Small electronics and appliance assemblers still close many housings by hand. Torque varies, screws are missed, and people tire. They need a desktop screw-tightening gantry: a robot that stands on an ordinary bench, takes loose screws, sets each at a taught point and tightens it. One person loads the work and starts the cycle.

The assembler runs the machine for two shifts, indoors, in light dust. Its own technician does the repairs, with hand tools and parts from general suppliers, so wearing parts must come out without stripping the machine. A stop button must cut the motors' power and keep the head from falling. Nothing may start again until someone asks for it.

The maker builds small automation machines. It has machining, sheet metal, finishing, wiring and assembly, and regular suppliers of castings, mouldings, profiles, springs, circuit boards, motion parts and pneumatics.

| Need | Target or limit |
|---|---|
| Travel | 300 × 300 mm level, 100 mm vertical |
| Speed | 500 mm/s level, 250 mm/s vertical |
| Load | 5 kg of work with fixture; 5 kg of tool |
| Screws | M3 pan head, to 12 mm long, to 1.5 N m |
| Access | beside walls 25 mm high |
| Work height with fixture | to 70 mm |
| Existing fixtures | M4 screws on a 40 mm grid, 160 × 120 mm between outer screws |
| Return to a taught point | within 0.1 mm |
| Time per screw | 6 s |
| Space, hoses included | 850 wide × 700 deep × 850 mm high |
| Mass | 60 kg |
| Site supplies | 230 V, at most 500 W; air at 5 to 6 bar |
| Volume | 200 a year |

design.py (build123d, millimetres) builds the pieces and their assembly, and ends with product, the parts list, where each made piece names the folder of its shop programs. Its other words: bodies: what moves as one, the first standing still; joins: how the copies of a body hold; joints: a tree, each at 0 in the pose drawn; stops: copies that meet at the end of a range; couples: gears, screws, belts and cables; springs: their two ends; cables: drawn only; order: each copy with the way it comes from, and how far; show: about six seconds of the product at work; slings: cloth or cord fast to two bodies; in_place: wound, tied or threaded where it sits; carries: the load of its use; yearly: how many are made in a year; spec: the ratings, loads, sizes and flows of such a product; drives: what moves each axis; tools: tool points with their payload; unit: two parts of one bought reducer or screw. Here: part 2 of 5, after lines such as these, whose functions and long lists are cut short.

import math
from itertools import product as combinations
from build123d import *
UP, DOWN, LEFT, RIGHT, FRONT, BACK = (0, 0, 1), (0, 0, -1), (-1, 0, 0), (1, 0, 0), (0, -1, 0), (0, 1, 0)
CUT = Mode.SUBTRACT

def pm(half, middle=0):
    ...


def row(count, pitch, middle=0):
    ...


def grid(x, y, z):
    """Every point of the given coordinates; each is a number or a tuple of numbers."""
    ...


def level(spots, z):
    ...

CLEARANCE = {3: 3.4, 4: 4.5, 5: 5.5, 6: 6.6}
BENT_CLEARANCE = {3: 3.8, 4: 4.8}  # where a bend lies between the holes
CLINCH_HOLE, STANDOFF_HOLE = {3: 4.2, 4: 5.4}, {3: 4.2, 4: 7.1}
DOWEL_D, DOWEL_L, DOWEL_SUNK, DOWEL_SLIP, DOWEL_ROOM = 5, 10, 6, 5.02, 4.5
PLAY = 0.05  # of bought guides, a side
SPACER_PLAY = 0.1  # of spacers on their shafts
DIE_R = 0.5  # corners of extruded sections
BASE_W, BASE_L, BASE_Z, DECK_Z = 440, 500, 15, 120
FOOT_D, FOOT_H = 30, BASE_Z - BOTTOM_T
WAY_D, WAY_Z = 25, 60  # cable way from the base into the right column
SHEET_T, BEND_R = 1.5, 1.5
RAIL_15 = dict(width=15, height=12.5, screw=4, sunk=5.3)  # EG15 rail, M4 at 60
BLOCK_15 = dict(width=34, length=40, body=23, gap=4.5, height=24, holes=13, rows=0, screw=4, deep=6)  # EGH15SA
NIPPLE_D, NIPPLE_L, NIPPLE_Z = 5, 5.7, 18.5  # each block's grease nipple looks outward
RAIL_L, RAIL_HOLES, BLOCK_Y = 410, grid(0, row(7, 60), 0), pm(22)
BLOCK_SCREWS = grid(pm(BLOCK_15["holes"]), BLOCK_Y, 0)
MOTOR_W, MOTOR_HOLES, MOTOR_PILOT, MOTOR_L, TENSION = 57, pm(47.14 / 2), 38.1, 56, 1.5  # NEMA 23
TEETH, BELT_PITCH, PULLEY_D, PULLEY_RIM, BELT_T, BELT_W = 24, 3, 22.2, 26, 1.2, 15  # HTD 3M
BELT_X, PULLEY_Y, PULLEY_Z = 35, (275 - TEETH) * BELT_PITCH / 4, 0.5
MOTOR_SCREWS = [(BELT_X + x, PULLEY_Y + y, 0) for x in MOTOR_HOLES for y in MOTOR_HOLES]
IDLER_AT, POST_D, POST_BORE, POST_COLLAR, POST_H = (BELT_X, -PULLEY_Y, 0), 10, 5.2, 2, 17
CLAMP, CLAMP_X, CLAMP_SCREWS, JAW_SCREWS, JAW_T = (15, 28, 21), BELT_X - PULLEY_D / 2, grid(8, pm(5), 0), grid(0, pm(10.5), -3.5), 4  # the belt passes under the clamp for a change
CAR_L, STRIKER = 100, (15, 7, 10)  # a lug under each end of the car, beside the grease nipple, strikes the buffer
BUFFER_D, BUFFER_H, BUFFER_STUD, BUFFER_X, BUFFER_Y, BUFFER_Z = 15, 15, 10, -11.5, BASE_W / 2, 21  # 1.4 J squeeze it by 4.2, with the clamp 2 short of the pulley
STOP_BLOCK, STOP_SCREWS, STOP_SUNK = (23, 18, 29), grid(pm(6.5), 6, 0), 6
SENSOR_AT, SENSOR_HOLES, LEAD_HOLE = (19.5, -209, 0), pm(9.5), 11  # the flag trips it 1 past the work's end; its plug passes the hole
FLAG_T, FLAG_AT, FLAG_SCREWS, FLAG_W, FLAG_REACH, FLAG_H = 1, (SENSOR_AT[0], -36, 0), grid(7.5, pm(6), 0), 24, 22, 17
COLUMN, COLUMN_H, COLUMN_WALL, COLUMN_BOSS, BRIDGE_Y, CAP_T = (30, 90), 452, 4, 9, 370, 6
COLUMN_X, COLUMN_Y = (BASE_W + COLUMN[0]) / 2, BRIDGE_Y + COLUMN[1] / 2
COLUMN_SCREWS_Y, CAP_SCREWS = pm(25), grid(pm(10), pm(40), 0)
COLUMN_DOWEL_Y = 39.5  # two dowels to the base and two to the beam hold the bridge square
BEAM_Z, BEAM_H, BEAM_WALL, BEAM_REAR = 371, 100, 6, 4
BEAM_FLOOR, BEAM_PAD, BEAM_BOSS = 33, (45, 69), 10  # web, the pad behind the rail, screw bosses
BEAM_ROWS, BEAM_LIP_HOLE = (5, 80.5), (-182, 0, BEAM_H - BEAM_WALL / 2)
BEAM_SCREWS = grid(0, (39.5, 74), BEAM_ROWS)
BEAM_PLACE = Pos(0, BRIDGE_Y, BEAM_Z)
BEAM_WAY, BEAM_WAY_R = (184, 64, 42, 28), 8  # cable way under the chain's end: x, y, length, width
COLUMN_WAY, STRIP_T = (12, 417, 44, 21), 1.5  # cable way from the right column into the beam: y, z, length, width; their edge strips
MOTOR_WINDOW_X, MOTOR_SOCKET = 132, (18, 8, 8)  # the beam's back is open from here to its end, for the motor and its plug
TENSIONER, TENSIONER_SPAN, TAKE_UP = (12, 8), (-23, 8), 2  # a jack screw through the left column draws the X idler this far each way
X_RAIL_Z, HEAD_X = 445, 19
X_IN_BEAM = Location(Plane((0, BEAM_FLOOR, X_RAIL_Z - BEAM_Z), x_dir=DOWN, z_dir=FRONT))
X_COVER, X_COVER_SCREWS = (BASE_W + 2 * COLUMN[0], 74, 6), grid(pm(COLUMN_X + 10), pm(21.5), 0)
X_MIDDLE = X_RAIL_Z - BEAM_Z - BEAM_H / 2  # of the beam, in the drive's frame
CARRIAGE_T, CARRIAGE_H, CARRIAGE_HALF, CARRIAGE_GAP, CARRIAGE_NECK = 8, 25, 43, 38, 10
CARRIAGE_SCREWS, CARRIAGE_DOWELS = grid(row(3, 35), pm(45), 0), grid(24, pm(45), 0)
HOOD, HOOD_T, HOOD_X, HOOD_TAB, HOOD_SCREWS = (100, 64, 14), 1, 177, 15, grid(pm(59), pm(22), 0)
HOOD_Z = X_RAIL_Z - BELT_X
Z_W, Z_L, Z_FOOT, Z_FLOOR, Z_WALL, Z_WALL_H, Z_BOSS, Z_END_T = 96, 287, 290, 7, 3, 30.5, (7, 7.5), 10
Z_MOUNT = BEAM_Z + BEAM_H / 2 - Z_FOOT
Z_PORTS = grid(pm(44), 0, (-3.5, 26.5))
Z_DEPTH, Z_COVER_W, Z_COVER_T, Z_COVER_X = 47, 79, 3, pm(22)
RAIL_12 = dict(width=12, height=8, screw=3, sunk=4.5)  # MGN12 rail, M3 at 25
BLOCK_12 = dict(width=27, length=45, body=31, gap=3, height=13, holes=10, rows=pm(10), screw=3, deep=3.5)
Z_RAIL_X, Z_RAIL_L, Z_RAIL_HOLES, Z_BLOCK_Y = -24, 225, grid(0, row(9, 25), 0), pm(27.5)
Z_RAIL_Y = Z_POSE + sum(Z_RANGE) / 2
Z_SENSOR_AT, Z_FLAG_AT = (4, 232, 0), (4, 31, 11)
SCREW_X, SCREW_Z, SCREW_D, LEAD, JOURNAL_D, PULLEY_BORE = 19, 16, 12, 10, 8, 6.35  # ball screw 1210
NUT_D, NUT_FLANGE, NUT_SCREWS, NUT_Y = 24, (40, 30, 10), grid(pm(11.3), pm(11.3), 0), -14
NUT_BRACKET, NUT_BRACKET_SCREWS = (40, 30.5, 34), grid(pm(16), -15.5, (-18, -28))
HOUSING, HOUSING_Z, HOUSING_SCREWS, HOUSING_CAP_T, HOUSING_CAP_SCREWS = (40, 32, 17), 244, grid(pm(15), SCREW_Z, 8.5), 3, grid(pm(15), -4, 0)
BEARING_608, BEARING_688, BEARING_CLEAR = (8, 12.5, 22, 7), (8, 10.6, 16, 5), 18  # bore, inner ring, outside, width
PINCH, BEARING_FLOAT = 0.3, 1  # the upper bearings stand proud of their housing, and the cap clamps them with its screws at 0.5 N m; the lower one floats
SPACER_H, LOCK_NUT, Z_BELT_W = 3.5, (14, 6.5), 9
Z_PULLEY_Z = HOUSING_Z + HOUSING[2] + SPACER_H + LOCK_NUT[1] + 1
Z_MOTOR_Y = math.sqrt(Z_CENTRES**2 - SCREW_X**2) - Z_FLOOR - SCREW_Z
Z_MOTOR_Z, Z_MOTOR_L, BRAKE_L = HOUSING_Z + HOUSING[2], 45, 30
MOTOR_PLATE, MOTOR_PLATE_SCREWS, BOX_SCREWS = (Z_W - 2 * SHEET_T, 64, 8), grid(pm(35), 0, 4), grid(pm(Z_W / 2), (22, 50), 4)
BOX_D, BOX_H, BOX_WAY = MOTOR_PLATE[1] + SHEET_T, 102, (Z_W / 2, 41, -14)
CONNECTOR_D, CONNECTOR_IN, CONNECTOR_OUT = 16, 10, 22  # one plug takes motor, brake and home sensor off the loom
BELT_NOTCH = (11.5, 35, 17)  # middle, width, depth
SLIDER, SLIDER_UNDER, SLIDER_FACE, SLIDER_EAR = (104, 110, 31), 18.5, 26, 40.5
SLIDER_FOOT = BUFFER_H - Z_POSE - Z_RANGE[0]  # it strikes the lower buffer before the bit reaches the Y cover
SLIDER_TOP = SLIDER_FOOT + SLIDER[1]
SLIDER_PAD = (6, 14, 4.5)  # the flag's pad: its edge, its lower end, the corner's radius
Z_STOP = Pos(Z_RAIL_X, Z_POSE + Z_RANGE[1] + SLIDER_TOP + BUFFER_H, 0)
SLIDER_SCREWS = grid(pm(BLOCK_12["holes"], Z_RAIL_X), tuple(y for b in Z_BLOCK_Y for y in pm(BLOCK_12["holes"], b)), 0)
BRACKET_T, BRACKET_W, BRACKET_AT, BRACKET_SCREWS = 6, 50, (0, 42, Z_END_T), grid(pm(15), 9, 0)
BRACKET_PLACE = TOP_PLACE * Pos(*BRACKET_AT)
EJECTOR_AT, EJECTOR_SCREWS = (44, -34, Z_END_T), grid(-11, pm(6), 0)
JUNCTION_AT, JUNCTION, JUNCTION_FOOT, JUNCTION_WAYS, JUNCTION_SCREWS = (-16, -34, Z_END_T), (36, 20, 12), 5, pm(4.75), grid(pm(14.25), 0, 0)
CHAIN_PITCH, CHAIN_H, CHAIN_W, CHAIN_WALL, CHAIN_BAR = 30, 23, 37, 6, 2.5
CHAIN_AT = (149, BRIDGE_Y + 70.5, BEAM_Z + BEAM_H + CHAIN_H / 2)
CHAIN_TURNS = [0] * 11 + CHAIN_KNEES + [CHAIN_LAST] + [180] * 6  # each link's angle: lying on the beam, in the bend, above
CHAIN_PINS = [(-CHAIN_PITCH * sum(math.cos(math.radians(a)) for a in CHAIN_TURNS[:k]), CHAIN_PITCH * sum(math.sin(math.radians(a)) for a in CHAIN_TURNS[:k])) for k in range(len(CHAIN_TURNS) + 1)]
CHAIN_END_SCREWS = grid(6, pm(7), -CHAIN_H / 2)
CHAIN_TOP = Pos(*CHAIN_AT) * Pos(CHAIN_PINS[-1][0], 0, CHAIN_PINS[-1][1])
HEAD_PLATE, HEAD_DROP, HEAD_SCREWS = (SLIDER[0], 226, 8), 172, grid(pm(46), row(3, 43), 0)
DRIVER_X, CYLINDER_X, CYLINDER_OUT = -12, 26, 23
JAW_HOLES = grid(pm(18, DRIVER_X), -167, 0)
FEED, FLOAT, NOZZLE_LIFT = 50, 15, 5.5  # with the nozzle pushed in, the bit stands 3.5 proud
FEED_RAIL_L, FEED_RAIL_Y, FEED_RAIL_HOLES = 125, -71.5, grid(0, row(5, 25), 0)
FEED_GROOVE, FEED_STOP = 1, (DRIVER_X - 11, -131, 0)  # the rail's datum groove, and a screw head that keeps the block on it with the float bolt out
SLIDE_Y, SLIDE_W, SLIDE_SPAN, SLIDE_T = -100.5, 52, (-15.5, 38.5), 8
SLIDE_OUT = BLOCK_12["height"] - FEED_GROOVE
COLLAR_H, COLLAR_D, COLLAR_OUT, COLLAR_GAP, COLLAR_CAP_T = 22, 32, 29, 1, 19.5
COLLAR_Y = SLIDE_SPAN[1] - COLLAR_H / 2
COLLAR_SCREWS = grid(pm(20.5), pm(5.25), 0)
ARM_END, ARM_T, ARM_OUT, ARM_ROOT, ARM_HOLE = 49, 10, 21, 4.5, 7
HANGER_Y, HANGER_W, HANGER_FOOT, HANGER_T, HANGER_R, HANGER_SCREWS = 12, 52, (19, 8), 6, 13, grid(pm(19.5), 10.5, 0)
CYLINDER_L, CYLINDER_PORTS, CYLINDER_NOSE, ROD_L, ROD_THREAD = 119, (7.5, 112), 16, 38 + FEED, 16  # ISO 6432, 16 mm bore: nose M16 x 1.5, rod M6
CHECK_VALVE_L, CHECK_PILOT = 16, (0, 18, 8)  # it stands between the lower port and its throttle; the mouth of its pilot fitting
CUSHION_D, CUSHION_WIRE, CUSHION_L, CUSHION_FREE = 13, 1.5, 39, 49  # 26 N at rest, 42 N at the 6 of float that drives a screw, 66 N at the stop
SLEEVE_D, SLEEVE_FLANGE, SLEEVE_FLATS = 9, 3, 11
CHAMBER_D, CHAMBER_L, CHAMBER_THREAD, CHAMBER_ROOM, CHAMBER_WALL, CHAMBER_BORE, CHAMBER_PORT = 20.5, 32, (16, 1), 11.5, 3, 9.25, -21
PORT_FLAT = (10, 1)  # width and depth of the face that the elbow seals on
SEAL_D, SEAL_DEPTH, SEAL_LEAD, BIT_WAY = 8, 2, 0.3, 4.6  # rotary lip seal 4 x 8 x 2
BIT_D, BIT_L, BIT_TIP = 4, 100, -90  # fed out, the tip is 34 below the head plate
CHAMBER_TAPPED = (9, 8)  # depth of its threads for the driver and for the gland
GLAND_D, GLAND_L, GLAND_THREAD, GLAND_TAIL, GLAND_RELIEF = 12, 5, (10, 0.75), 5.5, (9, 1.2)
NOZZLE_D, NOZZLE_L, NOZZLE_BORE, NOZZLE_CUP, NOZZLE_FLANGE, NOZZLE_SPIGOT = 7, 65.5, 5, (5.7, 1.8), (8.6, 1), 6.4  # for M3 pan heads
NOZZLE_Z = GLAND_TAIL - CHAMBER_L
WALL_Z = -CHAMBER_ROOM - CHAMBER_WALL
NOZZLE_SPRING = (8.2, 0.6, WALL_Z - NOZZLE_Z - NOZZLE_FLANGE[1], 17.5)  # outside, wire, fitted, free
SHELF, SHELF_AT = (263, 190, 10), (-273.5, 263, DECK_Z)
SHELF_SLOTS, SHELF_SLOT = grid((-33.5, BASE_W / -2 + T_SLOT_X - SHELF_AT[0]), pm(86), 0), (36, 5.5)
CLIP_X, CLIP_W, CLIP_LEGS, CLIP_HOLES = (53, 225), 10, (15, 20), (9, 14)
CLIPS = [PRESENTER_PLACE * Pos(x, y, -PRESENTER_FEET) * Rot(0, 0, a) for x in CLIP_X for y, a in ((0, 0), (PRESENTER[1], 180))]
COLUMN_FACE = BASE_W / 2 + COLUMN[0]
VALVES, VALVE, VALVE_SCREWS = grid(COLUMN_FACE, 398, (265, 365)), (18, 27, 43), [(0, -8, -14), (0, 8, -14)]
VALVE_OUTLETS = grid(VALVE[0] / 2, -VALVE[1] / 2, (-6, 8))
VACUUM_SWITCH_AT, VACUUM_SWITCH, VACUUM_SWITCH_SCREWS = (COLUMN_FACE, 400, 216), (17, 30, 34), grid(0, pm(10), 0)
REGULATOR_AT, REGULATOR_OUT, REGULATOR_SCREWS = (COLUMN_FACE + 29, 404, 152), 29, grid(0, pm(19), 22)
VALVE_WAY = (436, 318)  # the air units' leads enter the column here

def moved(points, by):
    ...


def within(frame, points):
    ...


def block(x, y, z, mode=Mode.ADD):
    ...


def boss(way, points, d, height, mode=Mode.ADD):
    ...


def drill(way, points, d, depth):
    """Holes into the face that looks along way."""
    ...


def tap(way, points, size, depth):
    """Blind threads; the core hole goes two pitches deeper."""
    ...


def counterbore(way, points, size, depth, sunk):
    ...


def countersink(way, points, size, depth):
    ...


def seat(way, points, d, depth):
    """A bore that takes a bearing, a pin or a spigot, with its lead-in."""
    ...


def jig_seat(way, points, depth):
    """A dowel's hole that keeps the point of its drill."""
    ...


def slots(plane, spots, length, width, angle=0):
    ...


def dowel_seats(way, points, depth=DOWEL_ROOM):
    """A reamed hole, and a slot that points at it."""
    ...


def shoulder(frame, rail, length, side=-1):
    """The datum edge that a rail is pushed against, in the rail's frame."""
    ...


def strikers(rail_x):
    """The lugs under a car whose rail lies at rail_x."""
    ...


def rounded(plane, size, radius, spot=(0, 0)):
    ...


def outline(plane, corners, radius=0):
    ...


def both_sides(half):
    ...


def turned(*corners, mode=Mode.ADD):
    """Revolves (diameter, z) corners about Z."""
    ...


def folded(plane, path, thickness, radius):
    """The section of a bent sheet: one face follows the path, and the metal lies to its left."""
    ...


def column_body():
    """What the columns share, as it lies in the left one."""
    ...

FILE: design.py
def make_right_column():
    origin = (-COLUMN_X, -COLUMN_Y, -BASE_Z)
    with BuildPart() as column:
        add(mirror(column_body(), Plane.YZ, mode=Mode.PRIVATE))
        drill(LEFT, [(-COLUMN[0] / 2, 0, WAY_Z - BASE_Z)], WAY_D, COLUMN_WALL)
        extrude(slots(Plane.YZ.offset(-COLUMN[0] / 2), [COLUMN_WAY], *COLUMN_WAY[2:], 90), COLUMN_WALL, mode=CUT)
        drill(RIGHT, moved([(COLUMN_FACE, *VALVE_WAY)], origin), 16, COLUMN_WALL)
        drill(RIGHT, moved([p for at in VALVES for p in moved(VALVE_SCREWS, at)] + moved(VACUUM_SWITCH_SCREWS, VACUUM_SWITCH_AT), origin), 3, COLUMN_WALL)
        drill(RIGHT, moved(moved(REGULATOR_SCREWS, (COLUMN_FACE, *REGULATOR_AT[1:])), origin), 4, COLUMN_WALL)
        drill(BACK, [(HOOD_X + x - COLUMN_X, COLUMN[1] / 2, HOOD_Z + z - BASE_Z) for x, z, _ in HOOD_SCREWS if x > 0], 3, COLUMN_WALL)
    return column.part


def make_column_cap():
    with BuildPart() as cap:
        extrude(rounded(Plane.XY, COLUMN, 1.5), CAP_T)
        counterbore(UP, moved(CAP_SCREWS, (0, 0, CAP_T)), 3, CAP_T, 3)
    return cap.part


def beam_section():
    deep, top, web, rear = COLUMN[1], BEAM_H - BEAM_WALL, BEAM_FLOOR + BEAM_WALL, COLUMN[1] - BEAM_REAR
    _, port_y, port_z = BEAM_SCREWS[-1]
    bulb = (port_y - BEAM_BOSS / 2, port_z - BEAM_BOSS / 2, port_z + BEAM_BOSS / 2)
    with BuildSketch() as section:
        add(outline(Plane.XY, [(0, 0), (deep, 0), (deep, BEAM_H), (0, BEAM_H), (0, top), (BEAM_FLOOR, top), (BEAM_FLOOR, BEAM_WALL), (0, BEAM_WALL)], 1))
        add(outline(Plane.XY, [
            (web, BEAM_BOSS), (BEAM_PAD[0], BEAM_BOSS), (BEAM_PAD[0], BEAM_WALL), (bulb[0], BEAM_WALL), (bulb[0], BEAM_BOSS), (rear, BEAM_BOSS),
            (rear, bulb[1]), (bulb[0], bulb[1]), (bulb[0], bulb[2]), (rear, bulb[2]), (rear, top), (BEAM_PAD[0], top), BEAM_PAD, (web, BEAM_PAD[1])], DIE_R), mode=CUT)
    return Plane.YZ * section.sketch


def make_beam():
    floor = Plane(X_IN_BEAM)
    with BuildPart() as beam:
        extrude(beam_section(), BASE_W / 2, both=True)
        shoulder(X_IN_BEAM, RAIL_15, RAIL_L)
        drill(FRONT, within(X_IN_BEAM, RAIL_HOLES), 4, BEAM_PAD[0] - BEAM_FLOOR)
        extrude(slots(floor, [IDLER_AT], CLEARANCE[5] + 2 * TAKE_UP, CLEARANCE[5], 90), -BEAM_WALL, mode=CUT)
        drill(FRONT, within(X_IN_BEAM * Pos(*SENSOR_AT), grid(SENSOR_HOLES, 0, 0)), 3, BEAM_WALL)
        drill(FRONT, within(X_IN_BEAM, [SENSOR_AT]), LEAD_HOLE, BEAM_WALL)
        drill(FRONT, within(X_IN_BEAM, MOTOR_SCREWS), CLEARANCE[4], BEAM_WALL)
        drill(FRONT, within(X_IN_BEAM, [(BELT_X, PULLEY_Y, 0)]), MOTOR_PILOT + 0.1, BEAM_WALL)
        extrude(rounded(Plane.XZ.offset(-COLUMN[1]), (BASE_W - 2 * MOTOR_WINDOW_X, MOTOR_W + 0.6), 9, (BASE_W / 2, HOOD_Z - BEAM_Z)), BEAM_REAR, mode=CUT)
        tap(FRONT, [BEAM_LIP_HOLE], 3, 6)
        drill(BACK, [(HOOD_X + x, COLUMN[1], HOOD_Z + z - BEAM_Z) for x, z, _ in HOOD_SCREWS if x < 0], 3, BEAM_REAR)
        extrude(rounded(Plane.XY.offset(BEAM_H), BEAM_WAY[2:], BEAM_WAY_R, BEAM_WAY[:2]), -BEAM_WALL, mode=CUT)
        drill(UP, moved(CHAIN_END_SCREWS, Vector(CHAIN_AT) - BEAM_PLACE.position), 4, BEAM_WALL)
        drill(DOWN, [(HEAD_X + y, BEAM_FLOOR - BLOCK_15["height"] - z, 0) for _, y, z in JAW_SCREWS], 8, BEAM_WALL)  # a key reaches the belt jaw here
        for way in (LEFT, RIGHT):
            tap(way, moved(BEAM_SCREWS, (way[0] * BASE_W / 2, 0, 0)), 5, 10)
            jig_seat(way, grid(way[0] * BASE_W / 2, COLUMN[1] / 2 + COLUMN_DOWEL_Y, BEAM_ROWS), DOWEL_SUNK)
    return beam.part


def x_cover_section():
    _, high, thick = X_COVER
    with BuildSketch(Plane.YZ) as section:
        Polygon(*[(y, z) for z, y in both_sides([(15, -thick / 2), (17, 0), (high / 2, 0), (high / 2, -thick)])], align=None)
        fillet(section.vertices().group_by(Axis.X)[0], 3)
    return section.sketch


def make_x_cover():
    with BuildPart() as cover:
        extrude(x_cover_section(), X_COVER[0] / 2, both=True)
        countersink(FRONT, [(x, -X_COVER[2], z) for x, z, _ in X_COVER_SCREWS], 3, X_COVER[2])
    return cover.part


def make_motor_hood():
    wide, high, deep = HOOD
    with BuildPart() as hood:
        half = [(wide / 2, deep - HOOD_T), (wide / 2, 0), (wide / 2 + HOOD_TAB, 0)]
        extrude(folded(Plane.XY, [(-x, y) for x, y in reversed(half)] + half, HOOD_T, HOOD_T), high / 2, both=True)
        drill(FRONT, [(x, 0, z) for x, z, _ in HOOD_SCREWS], BENT_CLEARANCE[3], HOOD_T)
    return hood.part


def make_x_carriage():
    with BuildPart() as carriage:
        half = [(CARRIAGE_HALF, 0), (CARRIAGE_HALF, CARRIAGE_NECK), (BEAM_H / 2, CARRIAGE_NECK), (BEAM_H / 2, CARRIAGE_H), (CARRIAGE_GAP, CARRIAGE_H), (CARRIAGE_GAP, CARRIAGE_T)]
        extrude(outline(Plane.XZ, both_sides(half)), CAR_L / 2, both=True)
        strikers(-X_MIDDLE)
        spots = moved(BLOCK_SCREWS + moved(CLAMP_SCREWS, (CLAMP_X, 0, 0)), (-X_MIDDLE, 0, CARRIAGE_H))
        counterbore(UP, spots, 4, CARRIAGE_H, CARRIAGE_H - CARRIAGE_T + 4.5)
        drill(DOWN, moved(moved(FLAG_SCREWS, FLAG_AT), (-X_MIDDLE, 0, 0)), 3, CARRIAGE_T)
        tap(UP, [(-y, x, CARRIAGE_H) for x, y, _ in CARRIAGE_SCREWS], 4, 10.5)
        seat(UP, [(-y, x, CARRIAGE_H) for x, y, _ in CARRIAGE_DOWELS], DOWEL_D, DOWEL_SUNK)
    return carriage.part


def make_chain_bracket():
    reach = CHAIN_AT[1] + CHAIN_W / 2 - BRACKET_PLACE.position.Y
    with BuildPart() as bracket:
        extrude(rounded(Plane.XY, (BRACKET_W, reach), 2, (0, reach / 2)), BRACKET_T)
        drill(DOWN, BRACKET_SCREWS, CLEARANCE[4], BRACKET_T)
        drill(UP, within(BRACKET_PLACE.inverse() * CHAIN_TOP, CHAIN_END_SCREWS), 4, BRACKET_T)
    return bracket.part


# ---------------------------------------------------------------- Z axis
def z_channel_section():
    half, inside, tip = Z_W / 2, Z_W / 2 - Z_WALL, Z_W / 2 - Z_BOSS[0]
    under = Z_WALL_H - Z_BOSS[1]
    return outline(Plane.XZ, both_sides([(half, -Z_FLOOR), (half, Z_WALL_H), (tip, Z_WALL_H), (tip, under), (inside, under), (inside, 0)]), DIE_R)


def make_z_channel():
    with BuildPart() as channel:
        extrude(z_channel_section(), Z_L, dir=BACK)
        shoulder(Pos(Z_RAIL_X, Z_RAIL_Y, 0), RAIL_12, Z_RAIL_L, 1)
        countersink(UP, moved(CARRIAGE_SCREWS, (0, Z_MOUNT, 0)) + [(x, Z_MOTOR_Z + z, 0) for x, _, z in MOTOR_PLATE_SCREWS], 4, Z_FLOOR)
        dowel_seats(DOWN, moved(CARRIAGE_DOWELS, (0, Z_MOUNT, -Z_FLOOR)))
        drill(UP, moved(Z_RAIL_HOLES, (Z_RAIL_X, Z_RAIL_Y, 0)) + moved(grid(SENSOR_HOLES, 0, 0), Z_SENSOR_AT), 3, Z_FLOOR)
        drill(UP, within(Z_STOP, STOP_SCREWS), 4, Z_FLOOR)
        drill(UP, [Z_SENSOR_AT], LEAD_HOLE, Z_FLOOR)
        countersink(DOWN, [(SCREW_X + x, HOUSING_Z + z, -Z_FLOOR) for x, _, z in HOUSING_SCREWS], 4, Z_FLOOR)
        extrude(rounded(Plane.XY, (BELT_NOTCH[1], 2 * BELT_NOTCH[2]), 4.5, (BELT_NOTCH[0], Z_L)), -Z_FLOOR, mode=CUT)
        tap(FRONT, Z_PORTS, 3, 7)
        tap(BACK, moved(Z_PORTS, (0, Z_L, 0)), 3, 7)
    return channel.part


Z_END_SCREWS = [(x, -Z_FLOOR - z) for x, _, z in Z_PORTS]


def make_z_top_plate():
    with BuildPart() as plate:
        extrude(rounded(Plane.XY, (Z_W, Z_DEPTH + BOX_D), 1, (0, (BOX_D - Z_DEPTH) / 2)), Z_END_T)
        counterbore(UP, level(Z_END_SCREWS, Z_END_T), 3, Z_END_T, 3.5)
        drill(UP, moved(BRACKET_SCREWS, BRACKET_AT), 4, Z_END_T)
        drill(UP, moved(EJECTOR_SCREWS, EJECTOR_AT) + moved(JUNCTION_SCREWS, JUNCTION_AT), 3, Z_END_T)
        tap(FRONT, grid(Z_COVER_X, -Z_DEPTH, Z_END_T / 2), 3, 7)
    return plate.part


def make_z_foot_plate():
    middle = [(SCREW_X, -Z_FLOOR - SCREW_Z, 0)]
    with BuildPart() as plate:
        extrude(rounded(Plane.XY, (Z_W, Z_DEPTH), 1, (0, -Z_DEPTH / 2)), -Z_END_T)
        counterbore(DOWN, level(Z_END_SCREWS, -Z_END_T), 3, Z_END_T, 3.5)
        seat(UP, middle, BEARING_608[2], BEARING_608[3] + BEARING_FLOAT)
        drill(UP, [(Z_RAIL_X, -Z_FLOOR - BUFFER_Z, 0)], 4, Z_END_T)
        drill(UP, middle, BEARING_CLEAR, Z_END_T)
        tap(FRONT, grid(Z_COVER_X, -Z_DEPTH, -Z_END_T / 2), 3, 7)
    return plate.part


def make_z_cover():
    with BuildPart() as cover:
        extrude(rounded(Plane.XY, (Z_COVER_W, Z_L + 2 * Z_END_T), 1), Z_COVER_T)
        countersink(UP, grid(Z_COVER_X, pm((Z_L + Z_END_T) / 2), Z_COVER_T), 3, Z_COVER_T)
    return cover.part


def make_bearing_housing():
    high = HOUSING[2] - PINCH
    top = [(0, 0, high)]
    with BuildPart() as housing:
        extrude(rounded(Plane.XY, HOUSING, 1), high)
        seat(UP, top, BEARING_608[2], 2 * BEARING_608[3] - PINCH)
        drill(UP, top, BEARING_CLEAR, high)
        tap(UP, moved(HOUSING_CAP_SCREWS, top[0]), 3, 7)
        tap(BACK, HOUSING_SCREWS, 4, 10.5)
    return housing.part


def make_bearing_cap():
    with BuildPart() as cap:
        extrude(rounded(Plane.XY, (HOUSING[0], HOUSING[1] - 1), 2), HOUSING_CAP_T)
        drill(DOWN, [(0, 0, 0)], BEARING_CLEAR, HOUSING_CAP_T)
        drill(DOWN, HOUSING_CAP_SCREWS, CLEARANCE[3], HOUSING_CAP_T)
    return cap.part


def make_bearing_spacer():
    with BuildPart() as spacer:
        turned((JOURNAL_D + SPACER_PLAY, 0), (SCREW_D, 0), (SCREW_D, SPACER_H), (JOURNAL_D + SPACER_PLAY, SPACER_H))
    return spacer.part


def make_z_motor_plate():
    wide, deep, thick = MOTOR_PLATE
    with BuildPart() as plate:
        extrude(rounded(Plane.XY, MOTOR_PLATE, 2, (0, deep / 2)), thick)
        extrude(slots(Plane.XY, [(0, Z_MOTOR_Y)], 38.5 + 2 * TENSION, 38.5, 90), thick, mode=CUT)
        extrude(slots(Plane.XY, grid(MOTOR_HOLES, tuple(Z_MOTOR_Y + y for y in MOTOR_HOLES), 0), CLEARANCE[4] + 2 * TENSION, CLEARANCE[4], 90), thick, mode=CUT)
        tap(FRONT, MOTOR_PLATE_SCREWS, 4, 10.5)
        for way in (LEFT, RIGHT):
            tap(way, [(way[0] * wide / 2, y, z) for x, y, z in BOX_SCREWS if x > 0], 3, 8)
    return plate.part


def make_z_motor_box():
    top = Z_L - Z_MOTOR_Z
    with BuildPart() as box:
        extrude(folded(Plane.XY.offset(top), both_sides([(Z_W / 2, 0), (Z_W / 2, BOX_D)]), SHEET_T, BEND_R), BOX_H, dir=DOWN)
        for way in (LEFT, RIGHT):
            drill(way, [p for p in BOX_SCREWS if p[0] * way[0] > 0], BENT_CLEARANCE[3], SHEET_T)
        drill(RIGHT, [BOX_WAY], CONNECTOR_D + 0.3, SHEET_T)
        extrude(slots(Plane.XZ.offset(-BOX_D), grid(row(7, 9), -30, 0), 40, 3, 90), SHEET_T, mode=CUT)
    return box.part


def make_z_slider():
    wide, long, high = SLIDER
    leg, (pad_x, pad_y, pad_r) = pm(BLOCK_12["width"] / 2, Z_RAIL_X), SLIDER_PAD
    with BuildPart() as slider:
        half = [(wide / 2, SLIDER_UNDER), (wide / 2, high), (SLIDER_EAR, high), (SLIDER_EAR, SLIDER_FACE)]
        extrude(outline(Plane.XZ.offset(-SLIDER_FOOT), both_sides(half)), long, dir=BACK)
        block(leg, (SLIDER_FOOT, SLIDER_TOP), (0, SLIDER_UNDER))
        block((leg[1], pad_x), (pad_y, SLIDER_TOP), (Z_FLAG_AT[2], SLIDER_UNDER))
        fillet(slider.edges().filter_by(Axis.Z).sort_by_distance((leg[1], pad_y, Z_FLAG_AT[2] + 3))[0], pad_r)
        counterbore(UP, moved(SLIDER_SCREWS, (0, 0, SLIDER_FACE)), 3, SLIDER_FACE, 4)
        counterbore(UP, [(SCREW_X + x, NUT_Y + z, SLIDER_FACE) for x, _, z in NUT_BRACKET_SCREWS], 4, SLIDER_FACE - SLIDER_UNDER, 4)  # their play lets the nut find the screw's line
        drill(UP, moved(HEAD_SCREWS, (0, 0, high)), 5, high - SLIDER_UNDER)
        tap(DOWN, within(Pos(*Z_FLAG_AT) * Rot(0, 0, 180), FLAG_SCREWS), 3, 7)
    return slider.part


def make_nut_bracket():
    wide, deep, high = NUT_BRACKET
    front = NUT_BRACKET_SCREWS[0][1]
    with BuildPart() as bracket:
        extrude(rounded(Plane.XY, NUT_BRACKET, 1, (0, front + deep / 2)), -high)
        seat(UP, [(0, 0, 0)], NUT_D + 0.1, high)
        tap(UP, NUT_SCREWS, 4, 11.5)
        tap(FRONT, NUT_BRACKET_SCREWS, 4, 10)
    return bracket.part


# ---------------------------------------------------------------- head
def make_head_plate():
    wide, long, thick = HEAD_PLATE
    with BuildPart() as plate:
        extrude(rounded(Plane.XY, HEAD_PLATE, 1, (0, long / 2 - HEAD_DROP)), thick)
        counterbore(UP, moved(HEAD_SCREWS, (0, 0, thick)), 5, thick, 5)
        extrude(rounded(Plane.XY.offset(thick), (RAIL_12["width"] + PLAY, FEED_RAIL_L + 10), 4.5, (DRIVER_X, FEED_RAIL_Y)), -FEED_GROOVE, mode=CUT)
        drill(DOWN, moved(FEED_RAIL_HOLES, (DRIVER_X, FEED_RAIL_Y, 0)), 3, thick)
        drill(DOWN, moved(HANGER_SCREWS, (CYLINDER_X, HANGER_Y, 0)), 5, thick)
        drill(DOWN, [*JAW_HOLES, FEED_STOP], 4, thick)
    return plate.part


def make_driver_slide():
    top = COLLAR_OUT - COLLAR_GAP / 2
    with BuildPart() as slide:
        block(pm(SLIDE_W / 2), SLIDE_SPAN, (0, SLIDE_T))
        block(pm(SLIDE_W / 2), pm(COLLAR_H / 2, COLLAR_Y), (SLIDE_T, top))
        block((SLIDE_W / 2, ARM_END), (SLIDE_SPAN[0], SLIDE_SPAN[0] + ARM_T), (0, ARM_OUT))
        extrude(outline(Plane.XY, [(SLIDE_W / 2 + x, SLIDE_SPAN[0] + ARM_T + y) for x, y in ((0, 0), (ARM_ROOT, 0), (0, ARM_ROOT))]), SLIDE_T)
        drill(UP, [(SLIDE_W / 2 + ARM_ROOT, SLIDE_SPAN[0] + ARM_T + ARM_ROOT, SLIDE_T)], 2 * ARM_ROOT, SLIDE_T)
        drill(BACK, [(0, SLIDE_SPAN[1], COLLAR_OUT)], COLLAR_D, COLLAR_H)
        drill(FRONT, [(CYLINDER_X - DRIVER_X, SLIDE_SPAN[0], CYLINDER_OUT - SLIDE_OUT)], ARM_HOLE, ARM_T)
        counterbore(UP, grid(pm(BLOCK_12["holes"]), pm(BLOCK_12["holes"]), SLIDE_T), 3, SLIDE_T, 3)
        tap(UP, moved(COLLAR_SCREWS, (0, COLLAR_Y, top)), 5, 12)
    return slide.part


def make_clamp_cap():
    with BuildPart() as cap:
        block(pm(SLIDE_W / 2), pm(COLLAR_H / 2), (0, COLLAR_CAP_T))
        drill(BACK, [(0, COLLAR_H / 2, -COLLAR_GAP / 2)], COLLAR_D, COLLAR_H)
        counterbore(UP, moved(COLLAR_SCREWS, (0, 0, COLLAR_CAP_T)), 5, COLLAR_CAP_T, 5.2)
    return cap.part


def make_cylinder_bracket():
    high, thick = HANGER_FOOT
    with BuildPart() as bracket:
        block(pm(HANGER_W / 2), (0, high), (0, thick))
        with BuildSketch(Plane.XZ):
            Rectangle(HANGER_W, thick, align=(Align.CENTER, Align.MIN))
            with Locations((0, CYLINDER_OUT)):
                Circle(HANGER_R)
            Polygon(*both_sides([(HANGER_W / 2, thick), (HANGER_R * 0.8, CYLINDER_OUT + HANGER_R * 0.6)]), align=None)
        extrude(amount=HANGER_T)
        seat(BACK, [(0, 0, CYLINDER_OUT)], 16.2, HANGER_T)
        counterbore(UP, moved(HANGER_SCREWS, (0, 0, thick)), 5, thick, 3)
    return bracket.part


def make_spring_sleeve():
    long = CUSHION_L - FLOAT
    with BuildPart() as sleeve:
        turned((6, -long), (SLEEVE_D - 0.6, -long), (SLEEVE_D, 0.3 - long), (SLEEVE_D, 0), (CUSHION_D, 0), (CUSHION_D, SLEEVE_FLANGE), (6, SLEEVE_FLANGE))
        block(pm(CUSHION_D), pm(SLEEVE_FLATS / 2), (-long, SLEEVE_FLANGE), Mode.INTERSECT)
    return sleeve.part


def make_vacuum_chamber():
    core, ledge = CHAMBER_THREAD[0] - CHAMBER_THREAD[1], -CHAMBER_ROOM - SEAL_DEPTH
    with BuildPart() as chamber:
        turned((CHAMBER_THREAD[0], 0), (CHAMBER_D - 1, 0), (CHAMBER_D, -0.5), (CHAMBER_D, 2.5 - CHAMBER_L), (CHAMBER_D - 5, -CHAMBER_L),
               (GLAND_THREAD[0], -CHAMBER_L), (GLAND_THREAD[0], CHAMBER_TAPPED[1] - CHAMBER_L), (CHAMBER_BORE, CHAMBER_TAPPED[1] - CHAMBER_L), (CHAMBER_BORE, WALL_Z),
               (BIT_WAY, WALL_Z), (BIT_WAY, ledge), (SEAL_D, ledge), (SEAL_D, -CHAMBER_ROOM - SEAL_LEAD), (SEAL_D + 2 * SEAL_LEAD, -CHAMBER_ROOM),
               (core, -CHAMBER_ROOM), (core, -CHAMBER_TAPPED[0]), (CHAMBER_THREAD[0], -CHAMBER_TAPPED[0]))
        block(pm(CHAMBER_D / 2), (CHAMBER_D / 2 - PORT_FLAT[1], CHAMBER_D / 2), pm(PORT_FLAT[0] / 2, CHAMBER_PORT), CUT)
        drill(BACK, [(0, CHAMBER_D / 2, CHAMBER_PORT)], 5, CHAMBER_D / 2)  # vacuum port M5
    return chamber.part


def make_nozzle_gland():
    bore, (root, relief) = NOZZLE_D, GLAND_RELIEF
    with BuildPart() as gland:  # knurled: it comes off by hand to change the nozzle
        turned((bore, -GLAND_L), (GLAND_D - 2, -GLAND_L), (GLAND_D, 1 - GLAND_L), (GLAND_D, 0), (root, 0), (root, relief), (GLAND_THREAD[0], relief), (GLAND_THREAD[0], GLAND_TAIL), (bore, GLAND_TAIL))
    return gland.part


def make_nozzle():
    (cup, sunk), (rim, thick), stem = NOZZLE_CUP, NOZZLE_FLANGE, NOZZLE_D - PLAY
    top = WALL_Z - NOZZLE_Z - NOZZLE_LIFT
    with BuildPart() as nozzle:
        turned((cup, -NOZZLE_L), (stem, -NOZZLE_L), (stem, 0), (rim, 0), (rim, thick), (NOZZLE_SPIGOT, thick), (NOZZLE_SPIGOT, top),
               (NOZZLE_BORE, top), (NOZZLE_BORE, sunk - NOZZLE_L), (cup, sunk - NOZZLE_L))
    return nozzle.part


def coil(outside, wire, fitted):
    with BuildPart() as spring:
        turned((outside - 2 * wire, 0), (outside, 0), (outside, fitted), (outside - 2 * wire, fitted))
    return spring.part


def make_cushion_spring():
    return coil(CUSHION_D, CUSHION_WIRE, CUSHION_L)


def make_nozzle_spring():
    return coil(*NOZZLE_SPRING[:3])


# ---------------------------------------------------------------- presenter's mounting
def make_shelf():
    with BuildPart() as shelf:
        extrude(rounded(Plane.XY, SHELF, 2), SHELF[2])
        extrude(slots(Plane.XY, SHELF_SLOTS, *SHELF_SLOT), SHELF[2], mode=CUT)
        drill(UP, moved([(clip * Pos(0, -CLIP_HOLES[0], 0)).position for clip in CLIPS], -Vector(SHELF_AT)), 4, SHELF[2])
    return shelf.part


def make_presenter_clip():
    with BuildPart() as clip:
        extrude(folded(Plane.YZ, [(-CLIP_LEGS[0], 0), (0, 0), (0, CLIP_LEGS[1])], SHEET_T, BEND_R), CLIP_W / 2, both=True)
        drill(DOWN, [(0, -CLIP_HOLES[0], 0)], BENT_CLEARANCE[4], SHEET_T)
        drill(BACK, [(0, 0, CLIP_HOLES[1])], BENT_CLEARANCE[3], SHEET_T)
    return clip.part


# ---------------------------------------------------------------- bought: fasteners and bearings
HEADS = {  # diameter, height, key
    "Cap screw": {3: (5.5, 3, 2.5), 4: (7, 4, 3), 5: (8.5, 5, 4), 6: (10, 6, 5)},
    "Button screw": {3: (5.7, 1.65, 2), 4: (7.6, 2.2, 2.5), 5: (9.5, 2.75, 3)},
    "Countersunk screw": {3: (6.72, 1.86, 2), 4: (8.96, 2.48, 2.5)},
    "Pan screw": {3: (5.6, 2.4, 3), 4: (8, 3.1, 4.4)},
    "Set screw": {4: (4, 0, 2)},
}
HEADS["Stainless cap screw"] = HEADS["Cap screw"]
STANDARDS = {"Cap screw": "ISO4762", "Stainless cap screw": "ISO4762", "Button screw": "ISO7380", "Countersunk screw": "ISO10642", "Pan screw": "ISO7045", "Set screw": "ISO4026"}


def hexagon(z, flats):
    with BuildSketch(Plane.XY.offset(z)) as sketch:
        RegularPolygon(flats / 2, 6, major_radius=False)
    return sketch.sketch


def make_screw(name):
    kind, size = name.rsplit(" M", 1)
    d, length = map(int, size.split("x"))
    wide, high, key = HEADS[kind][d]
    head, top = {
        "Button screw": ([(d, 0), (wide, 0), (wide, 0.15 * high), (0.9 * wide, 0.4 * high), (0.45 * wide, high)], high),
        "Pan screw": ([(d, 0), (wide, 0), (wide, 0.45 * high), (0.6 * wide, high)], high),
        "Countersunk screw": ([(d, -high), (wide, 0)], 0),
        "Set screw": ([(d, 0)], 0),
    }.get(kind, ([(d, 0), (wide, 0), (wide, 0.9 * high), (0.9 * wide, high)], high))
    with BuildPart() as screw:
        turned((0, -length), (0.78 * d, -length), (d, 0.11 * d - length), *head, (0, top))
        if kind == "Pan screw":
            block(pm(key / 2), pm(0.4), (top - 1.4, top), CUT)
            block(pm(0.4), pm(key / 2), (top - 1.4, top), CUT)
        else:
            extrude(hexagon(top, key), -0.55 * max(high, 2.4), mode=CUT)
    return screw.part


def make_nut(d, flats, high):
    with BuildPart() as nut:
        extrude(hexagon(0, flats), high)
        turned((d, 0), (flats, 0), (1.2 * flats, high / 4), (1.2 * flats, 0.75 * high), (flats, high), (d, high), mode=Mode.INTERSECT)
    return nut.part


def make_ring(bore, outside, low, high):
    with BuildPart() as ring:
        turned((bore, low), (outside, low), (outside, high), (bore, high))
    return ring.part


def make_round(*corners):
    with BuildPart() as piece:
        turned(*corners)
    return piece.part


def make_clinch_nut(d):
    body, high = {3: (6.3, 1.5), 4: (7.9, 2)}[d]
    return make_round((d, -0.9), (CLINCH_HOLE[d], -0.9), (CLINCH_HOLE[d], 0), (body, 0), (body, high), (d, high))


def make_dowel(length):
    return make_round((0, 0), (DOWEL_D - 1, 0), (DOWEL_D, 0.5), (DOWEL_D, length - 0.5), (DOWEL_D - 1, length), (0, length))


def make_inner_ring(bearing):
    return make_ring(bearing[0], bearing[1], 0, bearing[3])


def make_outer_ring(bearing):
    return make_ring(bearing[1] + 0.4, bearing[2], 0, bearing[3])


def make_foot():
    return make_round((0, -FOOT_H), (FOOT_D - 5, -FOOT_H), (FOOT_D, 0), (6, 0), (6, 10), (0, 10))


def make_buffer():
    return make_round((0, -BUFFER_STUD), (4, -BUFFER_STUD), (4, 0), (BUFFER_D, 0), (BUFFER_D, BUFFER_H), (0, BUFFER_H))


def make_lock_nut():
    flats, high = LOCK_NUT
    with BuildPart() as nut:
        extrude(rounded(Plane.XY, (flats, flats), 3), high)
        drill(DOWN, [(0, 0, 0)], JOURNAL_D, high)
        drill(FRONT, [(0, -flats / 2, high / 2)], 1.5, 1.5)  # the socket of its locking screw
    return nut.part


def make_edge_strip(size, radius, wall):
    with BuildPart() as strip:
        extrude(rounded(Plane.XY, size, radius), wall)
        extrude(rounded(Plane.XY, [side - 2 * STRIP_T for side in size], radius - STRIP_T), wall, mode=CUT)
    return strip.part


def make_grommet(hole, wall):
    return make_round((hole - 4, -wall), (hole, -wall), (hole, 0), (hole + 4, 0), (hole + 3, 1.5), (hole - 4, 1.5))


def make_slot_nut():
    with BuildPart() as nut:
        block(pm(5.2), pm(6), (-4, 0))
        block(pm(2.9), pm(6), (0, 1.5))
        drill(DOWN, [(0, 0, -4)], 5, 5.5)
    return nut.part


def make_bit_seal():
    return make_round((5.6, 0), (SEAL_D, 0), (SEAL_D, SEAL_DEPTH), (5, SEAL_DEPTH), (BIT_D, 1.4), (BIT_D, 1), (5.6, 1))


# ---------------------------------------------------------------- bought: guides and drives
def rail_section(rail, play=0):
    x, z = rail["width"] / 2 + play, rail["height"]
    return outline(Plane.XZ, both_sides([(x, 0), (x, z - 4.5), (x - 1.2, z - 3.7), (x - 1.2, z - 2.6), (x, z - 1.8), (x, z + play)]))


def make_rail(rail, length, holes):
    with BuildPart() as piece:
        extrude(rail_section(rail), length / 2, both=True)
        counterbore(UP, moved(holes, (0, 0, rail["height"])), rail["screw"], rail["height"], rail["sunk"])
    return piece.part


def make_guide_block(size, rail):
    with BuildPart() as piece:
        block(pm(size["width"] / 2), pm(size["body"] / 2), (size["gap"], size["height"]))
        block(pm(size["width"] / 2 - 0.3), pm(size["length"] / 2), (size["gap"], size["height"] - 0.4))
        extrude(rail_section(rail, PLAY), size["length"], both=True, mode=CUT)
        drill(UP, grid(pm(size["holes"]), size["rows"], size["height"]), size["screw"], size["deep"])
    return piece.part


def make_block_15():
    with BuildPart() as piece:
        add(make_guide_block(BLOCK_15, RAIL_15))
        boss(BACK, [(0, BLOCK_15["length"] / 2, NIPPLE_Z)], NIPPLE_D, NIPPLE_L)
    return piece.part

def make_stepper(length, shaft, brake=0):
    x = MOTOR_W / 2
    with BuildPart() as motor:
        extrude(rounded(Plane.XY, (MOTOR_W, MOTOR_W), 4), -11)
        extrude(outline(Plane.XY.offset(-11), both_sides([(x - 9, -x), (x, 9 - x), (x, x - 9), (x - 9, x)])), 11 - length)
        boss(UP, [(0, 0, 0)], MOTOR_PILOT, 1.6)
        if brake:
            boss(DOWN, [(0, 0, -length)], 50, brake)
        else:  # a keyed socket, with its plug
            block(pm(MOTOR_SOCKET[0] / 2), (-x - MOTOR_SOCKET[1], -x), pm(MOTOR_SOCKET[2] / 2, 10 - length))
        turned((0, 1.6), (0, 4 - length), (shaft + 0.1, 4 - length), (shaft + 0.1, 10 - length), (32, 10 - length), (32, -10), (shaft + 0.1, -10), (shaft + 0.1, 1.6), mode=CUT)
        drill(UP, grid(MOTOR_HOLES, MOTOR_HOLES, 0), 4, 11)
    return motor.part


def make_rotor(length, shaft, reach):
    with BuildPart() as rotor:
        turned((0, 5 - length), (shaft, 5 - length), (shaft, 10.05 - length), (31.6, 10.05 - length), (31.6, -10.05), (shaft, -10.05), (shaft, reach - 0.5), (shaft - 1, reach), (0, reach))
        block(pm(shaft), (-shaft, 0.5 - shaft / 2), (reach - 15, reach), CUT)
    return rotor.part


def toothed_wheel(belt):
    with BuildPart() as wheel:
        with BuildSketch(Plane.XY.offset(1)):
            Circle(PULLEY_D / 2)
            with PolarLocations(PULLEY_D / 2 - 0.35, TEETH):
                Circle(0.9, mode=CUT)
        extrude(amount=belt + 1)
        boss(UP, [(0, 0, 0), (0, 0, belt + 2)], PULLEY_RIM, 1)
    return wheel.part


def make_pulley(belt, bore):
    with BuildPart() as pulley:
        add(toothed_wheel(belt))
        drill(DOWN, [(0, 0, 0)], bore, belt + 3)
        boss(FRONT, [(0, 0, (belt + 3) / 2)], 4, PULLEY_RIM, CUT)
    return pulley.part


def make_idler():
    bore, wide = BEARING_688[2] - 0.01, BEARING_688[3]
    with BuildPart() as idler:
        add(toothed_wheel(BELT_W))
        drill(DOWN, [(0, 0, 0)], bore - 2, BELT_W + 3)
        drill(DOWN, [(0, 0, 0)], bore, POST_COLLAR + wide - PULLEY_Z)
        drill(UP, [(0, 0, BELT_W + 3)], bore, BELT_W + 3 + PULLEY_Z - POST_H + wide)
    return idler.part


def make_belt(centres, wide):
    with BuildPart() as belt:  # its back, without the teeth
        with BuildSketch():
            SlotCenterToCenter(centres, PULLEY_D + 2 * BELT_T, rotation=90)
            SlotCenterToCenter(centres, PULLEY_D, rotation=90, mode=CUT)
        extrude(amount=wide)
    return belt.part


def make_ball_screw():
    step, top = Z_MOTOR_Z - 2 * BEARING_608[3], Z_PULLEY_Z + Z_BELT_W + 3.5
    with BuildPart() as screw:
        turned((0, -BEARING_608[3]), (JOURNAL_D, -BEARING_608[3]), (JOURNAL_D, 0), (SCREW_D, 0), (SCREW_D, step), (JOURNAL_D, step),
               (JOURNAL_D, Z_PULLEY_Z - 1), (PULLEY_BORE, Z_PULLEY_Z - 1), (PULLEY_BORE, top), (0, top))
        block(pm(4), (-4, 0.5 - PULLEY_BORE / 2), (Z_PULLEY_Z + 1, top), CUT)
    return screw.part


def make_ball_nut():
    with BuildPart() as nut:
        with BuildSketch():
            Circle(NUT_FLANGE[0] / 2)
            Rectangle(*NUT_FLANGE[:2], mode=Mode.INTERSECT)
        extrude(amount=NUT_FLANGE[2])
        boss(DOWN, [(0, 0, 0)], NUT_D, 30)
        drill(DOWN, [(0, 0, -30)], SCREW_D + 2 * PLAY, 30 + NUT_FLANGE[2])
        drill(DOWN, NUT_SCREWS, CLEARANCE[4], NUT_FLANGE[2])
    return nut.part


def make_home_sensor():
    with BuildPart() as sensor:
        block(pm(12.5), pm(3.4), (0, 3))
        block(pm(6.5), pm(3.4), (3, 12))
        block(pm(2.5), pm(3.4), (4, 12), CUT)
        drill(DOWN, grid(SENSOR_HOLES, 0, 0), 3.2, 3)
    return sensor.part


def make_drag_chain():
    links = [(Vector(a), Vector(b)) for a, b in zip(CHAIN_PINS, CHAIN_PINS[1:])]
    frames = [Location(tuple((a + b) / 2), (0, 0, -turn)) for (a, b), turn in zip(links, CHAIN_TURNS)]
    with BuildSketch(Plane.XZ) as cheeks:
        with Locations(*frames):
            Rectangle(CHAIN_PITCH, CHAIN_H)
        with Locations(*[pin for pin, a, b in zip(CHAIN_PINS[1:], CHAIN_TURNS, CHAIN_TURNS[1:]) if a != b]):
            Circle(CHAIN_H / 2)
    with BuildSketch(Plane.XZ) as bars:
        with Locations(*frames):
            with Locations((0, (CHAIN_H - CHAIN_BAR) / 2), (0, (CHAIN_BAR - CHAIN_H) / 2)):
                Rectangle(CHAIN_PITCH - 12, CHAIN_BAR)
    with BuildSketch(Plane.XZ) as knuckles:
        with Locations(*CHAIN_PINS[1:-1]):
            Circle(CHAIN_H / 2 - 1)
            Circle(CHAIN_H / 2 - 2, mode=CUT)
            Circle(3)
    with BuildPart() as chain:
        extrude(cheeks.sketch, CHAIN_W / 2, both=True)
        extrude(cheeks.sketch, CHAIN_W / 2 - CHAIN_WALL, both=True, mode=CUT)
        extrude(bars.sketch, CHAIN_W / 2 - CHAIN_WALL, both=True)
        for way in (FRONT, BACK):
            extrude(Pos(Vector(way) * (CHAIN_W / 2 - 1)) * knuckles.sketch, 1, dir=way, mode=CUT)
    return chain.part


def make_chain_end():
    with BuildPart() as end:
        for side in pm(1):
            block((0, 35), (side * CHAIN_W / 2, side * (CHAIN_W / 2 - CHAIN_WALL)), pm(CHAIN_H / 2))
        chamfer(end.edges().filter_by(Axis.Y).group_by(Axis.X)[-1].group_by(Axis.Z)[-1], 10)
        block((0, 12), pm(CHAIN_W / 2), (-CHAIN_H / 2, CHAIN_BAR - CHAIN_H / 2))
        for y in row(4, 6):  # the comb that cables and tubes are tied to
            block((12, 20), pm(1.5, y), (-CHAIN_H / 2, CHAIN_BAR - CHAIN_H / 2))
        drill(DOWN, CHAIN_END_SCREWS, CLEARANCE[4], CHAIN_BAR)
    return end.part


# ---------------------------------------------------------------- bought: screwdriver
BARREL_L, SHELL_TOP, LEVER, CHUCK_D = SLIDE_SPAN[1] - SLIDE_SPAN[0], 187, (114, 64, 12), 11
SHELL_ROWS = [(33, BARREL_L), (33, 90), (32.8, 112), (34.6, 138), (36, 158), (34.4, 171), (28, 181), (22, SHELL_TOP)]  # diameter, height
LEVER_FACE = Plane.XZ.offset(13)


def make_driver_barrel():
    nose = CHAMBER_THREAD[0]
    return make_round((CHUCK_D + 0.1, -7), (nose, -7), (nose, 0), (COLLAR_D - 5, 0), (COLLAR_D, 4), (COLLAR_D, BARREL_L), (26, BARREL_L), (26, BARREL_L + 20), (0, BARREL_L + 20),
                      (0, 30), (22, 30), (22, 18), (CHUCK_D + 0.1, 18))


def make_driver_chuck():
    with BuildPart() as chuck:
        turned((0, -11), (CHUCK_D, -11), (CHUCK_D, 18.05), (21.8, 18.05), (21.8, 29.95), (0, 29.95))
        add(Pos(0, 0, BIT_TIP) * make_bit(), mode=CUT)
    return chuck.part


def make_bit():
    with BuildPart() as bit:  # 4 mm half-moon shank, PH1
        turned((0, 0), (0.9, 0), (3.4, 2.6), (3.4, 14), (BIT_D, 16), (BIT_D, BIT_L), (0, BIT_L))
        block(pm(2), (1.2, 2), (BIT_L - 8, BIT_L), CUT)
        with PolarLocations(0, 4):
            with Locations((0.35, 0.35, 0)):
                Box(2, 2, 4, align=Align.MIN, mode=CUT)
    return bit.part


def make_driver_shell():
    with BuildPart() as shell:
        with BuildSketch(Plane.XZ):
            with BuildLine():
                rim = [(d / 2, z) for d, z in SHELL_ROWS]
                Spline(*rim)
                Polyline(rim[-1], (6, SHELL_TOP), (6, SHELL_TOP - 6), (13, SHELL_TOP - 20), (13, BARREL_L), rim[0])
            make_face()
        revolve(axis=Axis.Z)
        extrude(slots(LEVER_FACE.offset(1), [(0, LEVER[0])], LEVER[1], LEVER[2], 90), 8, mode=CUT)
        drill(FRONT, grid(pm(3.5), -18, 174), 2.5, 4)
        block(pm(20), pm(1), pm(1, 180), CUT)
    return shell.part


def make_driver_lever():
    with BuildPart() as lever:
        extrude(slots(LEVER_FACE.offset(1), [(0, LEVER[0])], LEVER[1], LEVER[2], 90), 6)
        fillet(lever.faces().sort_by(Axis.Y)[0].edges(), 2)
    return lever.part


def make_driver_plug():
    return make_round((0, -5), (12, -5), (12, 0), (16, 0), (16, 6), (0, 6))


def make_driver_bail():
    with BuildPart() as bail:
        with BuildLine() as wire:
            FilletPolyline((-10, 0, 0), (-16.5, 0, 0), (-13, 24, 0), (13, 24, 0), (16.5, 0, 0), (10, 0, 0), radius=2)
        with BuildSketch(Plane.YZ.offset(-10)):
            Circle(1)
        sweep(path=wire.line)
    return bail.part


# ---------------------------------------------------------------- bought: air
PISTON = (17, 30)  # its lower face and its length


def make_cylinder():
    top = sum(PISTON) + FEED
    with BuildPart() as cylinder:
        turned((6.1, -CYLINDER_NOSE), (16, -CYLINDER_NOSE), (16, 0), (20, 0), (20, 17), (17.4, 17), (17.4, 102), (20, 102), (20, CYLINDER_L - 1), (18, CYLINDER_L), (0, CYLINDER_L),
               (0, top + 17), (4, top + 17), (4, top), (16, top), (16, PISTON[0]), (6.1, PISTON[0]))
        drill(FRONT, grid(0, -10, CYLINDER_PORTS), 5, 5)
        drill(FRONT, grid(0, -10, CYLINDER_PORTS[1]), 2, 10)
    return cylinder.part


def make_piston_rod():
    return make_round((0, -ROD_L), (6, -ROD_L), (6, PISTON[0]), (15.9, PISTON[0]), (15.9, sum(PISTON)), (0, sum(PISTON)))


def make_check_valve():
    with BuildPart() as valve:
        turned((0, -4), (5, -4), (5, 0), (12, 0), (12, CHECK_VALVE_L), (0, CHECK_VALVE_L))
        boss(BACK, [(0, 4, 8)], 9, 14)
        boss(FRONT, [(0, -4, 8)], 6, 5)  # the hand release
        drill(BACK, [CHECK_PILOT], 4, 10)
        drill(UP, [(0, 0, CHECK_VALVE_L)], 5, 5)
    return valve.part


def make_throttle():
    return make_round((0, -4), (5, -4), (5, 0), (9, 0), (9, 2), (7, 2), (7, 12), (9, 12), (9, 14), (4, 14), (4, 16), (13, 16), (13, 19), (11, 20), (0, 20))


def make_throttle_banjo():
    with BuildPart() as banjo:
        turned((7, 2), (12, 2), (12, 12), (7, 12))
        boss(BACK, [(0, 4, 7)], 10, 14)
        drill(BACK, [(0, 18, 7)], 4, 10)
    return banjo.part


def make_tube_collar(tube=4):
    return make_round((tube, 0), (tube + 3, 0), (tube + 3, 1.5), (tube + 6, 1.5), (tube + 6, 3.5), (tube, 3.5))


def make_blanking_plug():
    return make_round((0, 0), (4, 0), (4, 3.5), (5, 3.5), (5, 10), (0, 10))


def make_elbow():
    with BuildPart() as elbow:
        turned((0, -4), (5, -4), (5, 0), (8, 0), (8, 15), (0, 15))
        boss(RIGHT, [(0, 0, 10.5)], 9, 13)
        drill(RIGHT, [(13, 0, 10.5)], 4, 14)
        drill(DOWN, [(0, 0, -4)], 2.5, 15)
    return elbow.part


def make_reed_switch():
    with BuildPart() as switch:
        turned((17.4, -5), (18.6, -5), (18.6, 5), (17.4, 5))
        block((8.9, 21), pm(4.5), pm(6.5))
    return switch.part


def make_ejector():
    with BuildPart() as ejector:
        block(pm(16), pm(10), (0, 19))
        drill(DOWN, EJECTOR_SCREWS, CLEARANCE[3], 19)
        drill(UP, [(0, 0, 19)], 5, 5)
    return ejector.part


def make_vacuum_filter():
    with BuildPart() as filter_:
        turned((0, -4), (5, -4), (5, 0), (8, 0), (8, 16), (0, 16))
        boss(RIGHT, [(-24, 0, 21)], 16, 38)
        boss(RIGHT, [(-33, 0, 21)], 11, 52)
    return filter_.part


def make_ejector_nozzle():
    return make_round((0, 0), (16, 0), (16, 15), (13, 15), (13, 18), (0, 18))


def make_silencer():
    return make_round((0, 0), (9, 0), (9, 5), (12, 8), (12, 13), (6, 17), (0, 17))


def make_push_fitting():
    return make_round((0, 0), (11, 0), (11, 9), (4, 9), (4, 2), (0, 2))


def make_valve():
    with BuildPart() as valve:
        block((0, VALVE[0]), pm(VALVE[1] / 2), pm(VALVE[2] / 2))
        chamfer(valve.edges().filter_by(Axis.Z), 1)
        drill(LEFT, VALVE_SCREWS, 3.3, VALVE[0])
        boss(FRONT, VALVE_OUTLETS, 10, 6)
        drill(FRONT, grid(pm(4.5, VALVE[0] / 2), -VALVE[1] / 2, -18), 3, 1)
        boss(BACK, [(VALVE[0] / 2, VALVE[1] / 2, 0)], 12, 9)
    return valve.part


def make_valve_coil():
    with BuildPart() as coil_:
        block((0.5, VALVE[0]), pm(VALVE[1] / 2), (0, 19))
        block((1, VALVE[0] - 0.5), pm(11), (19, 56))
        block((1, VALVE[0] - 0.5), (11, 26), (28, 48))
        fillet(coil_.edges().filter_by(Axis.Z), 0.4)
    return coil_.part


def make_vacuum_switch():
    with BuildPart() as switch:
        block((0, VACUUM_SWITCH[0]), pm(VACUUM_SWITCH[1] / 2), pm(VACUUM_SWITCH[2] / 2))
        chamfer(switch.edges().filter_by(Axis.X), 2)
        drill(LEFT, VACUUM_SWITCH_SCREWS, 3.3, VACUUM_SWITCH[0])
        boss(BACK, [(9, VACUUM_SWITCH[1] / 2, -6)], 9, 8)
    return switch.part


INLET_WAY, INLET_L = Vector(math.cos(math.radians(25)), 0, -math.sin(math.radians(25))), 34
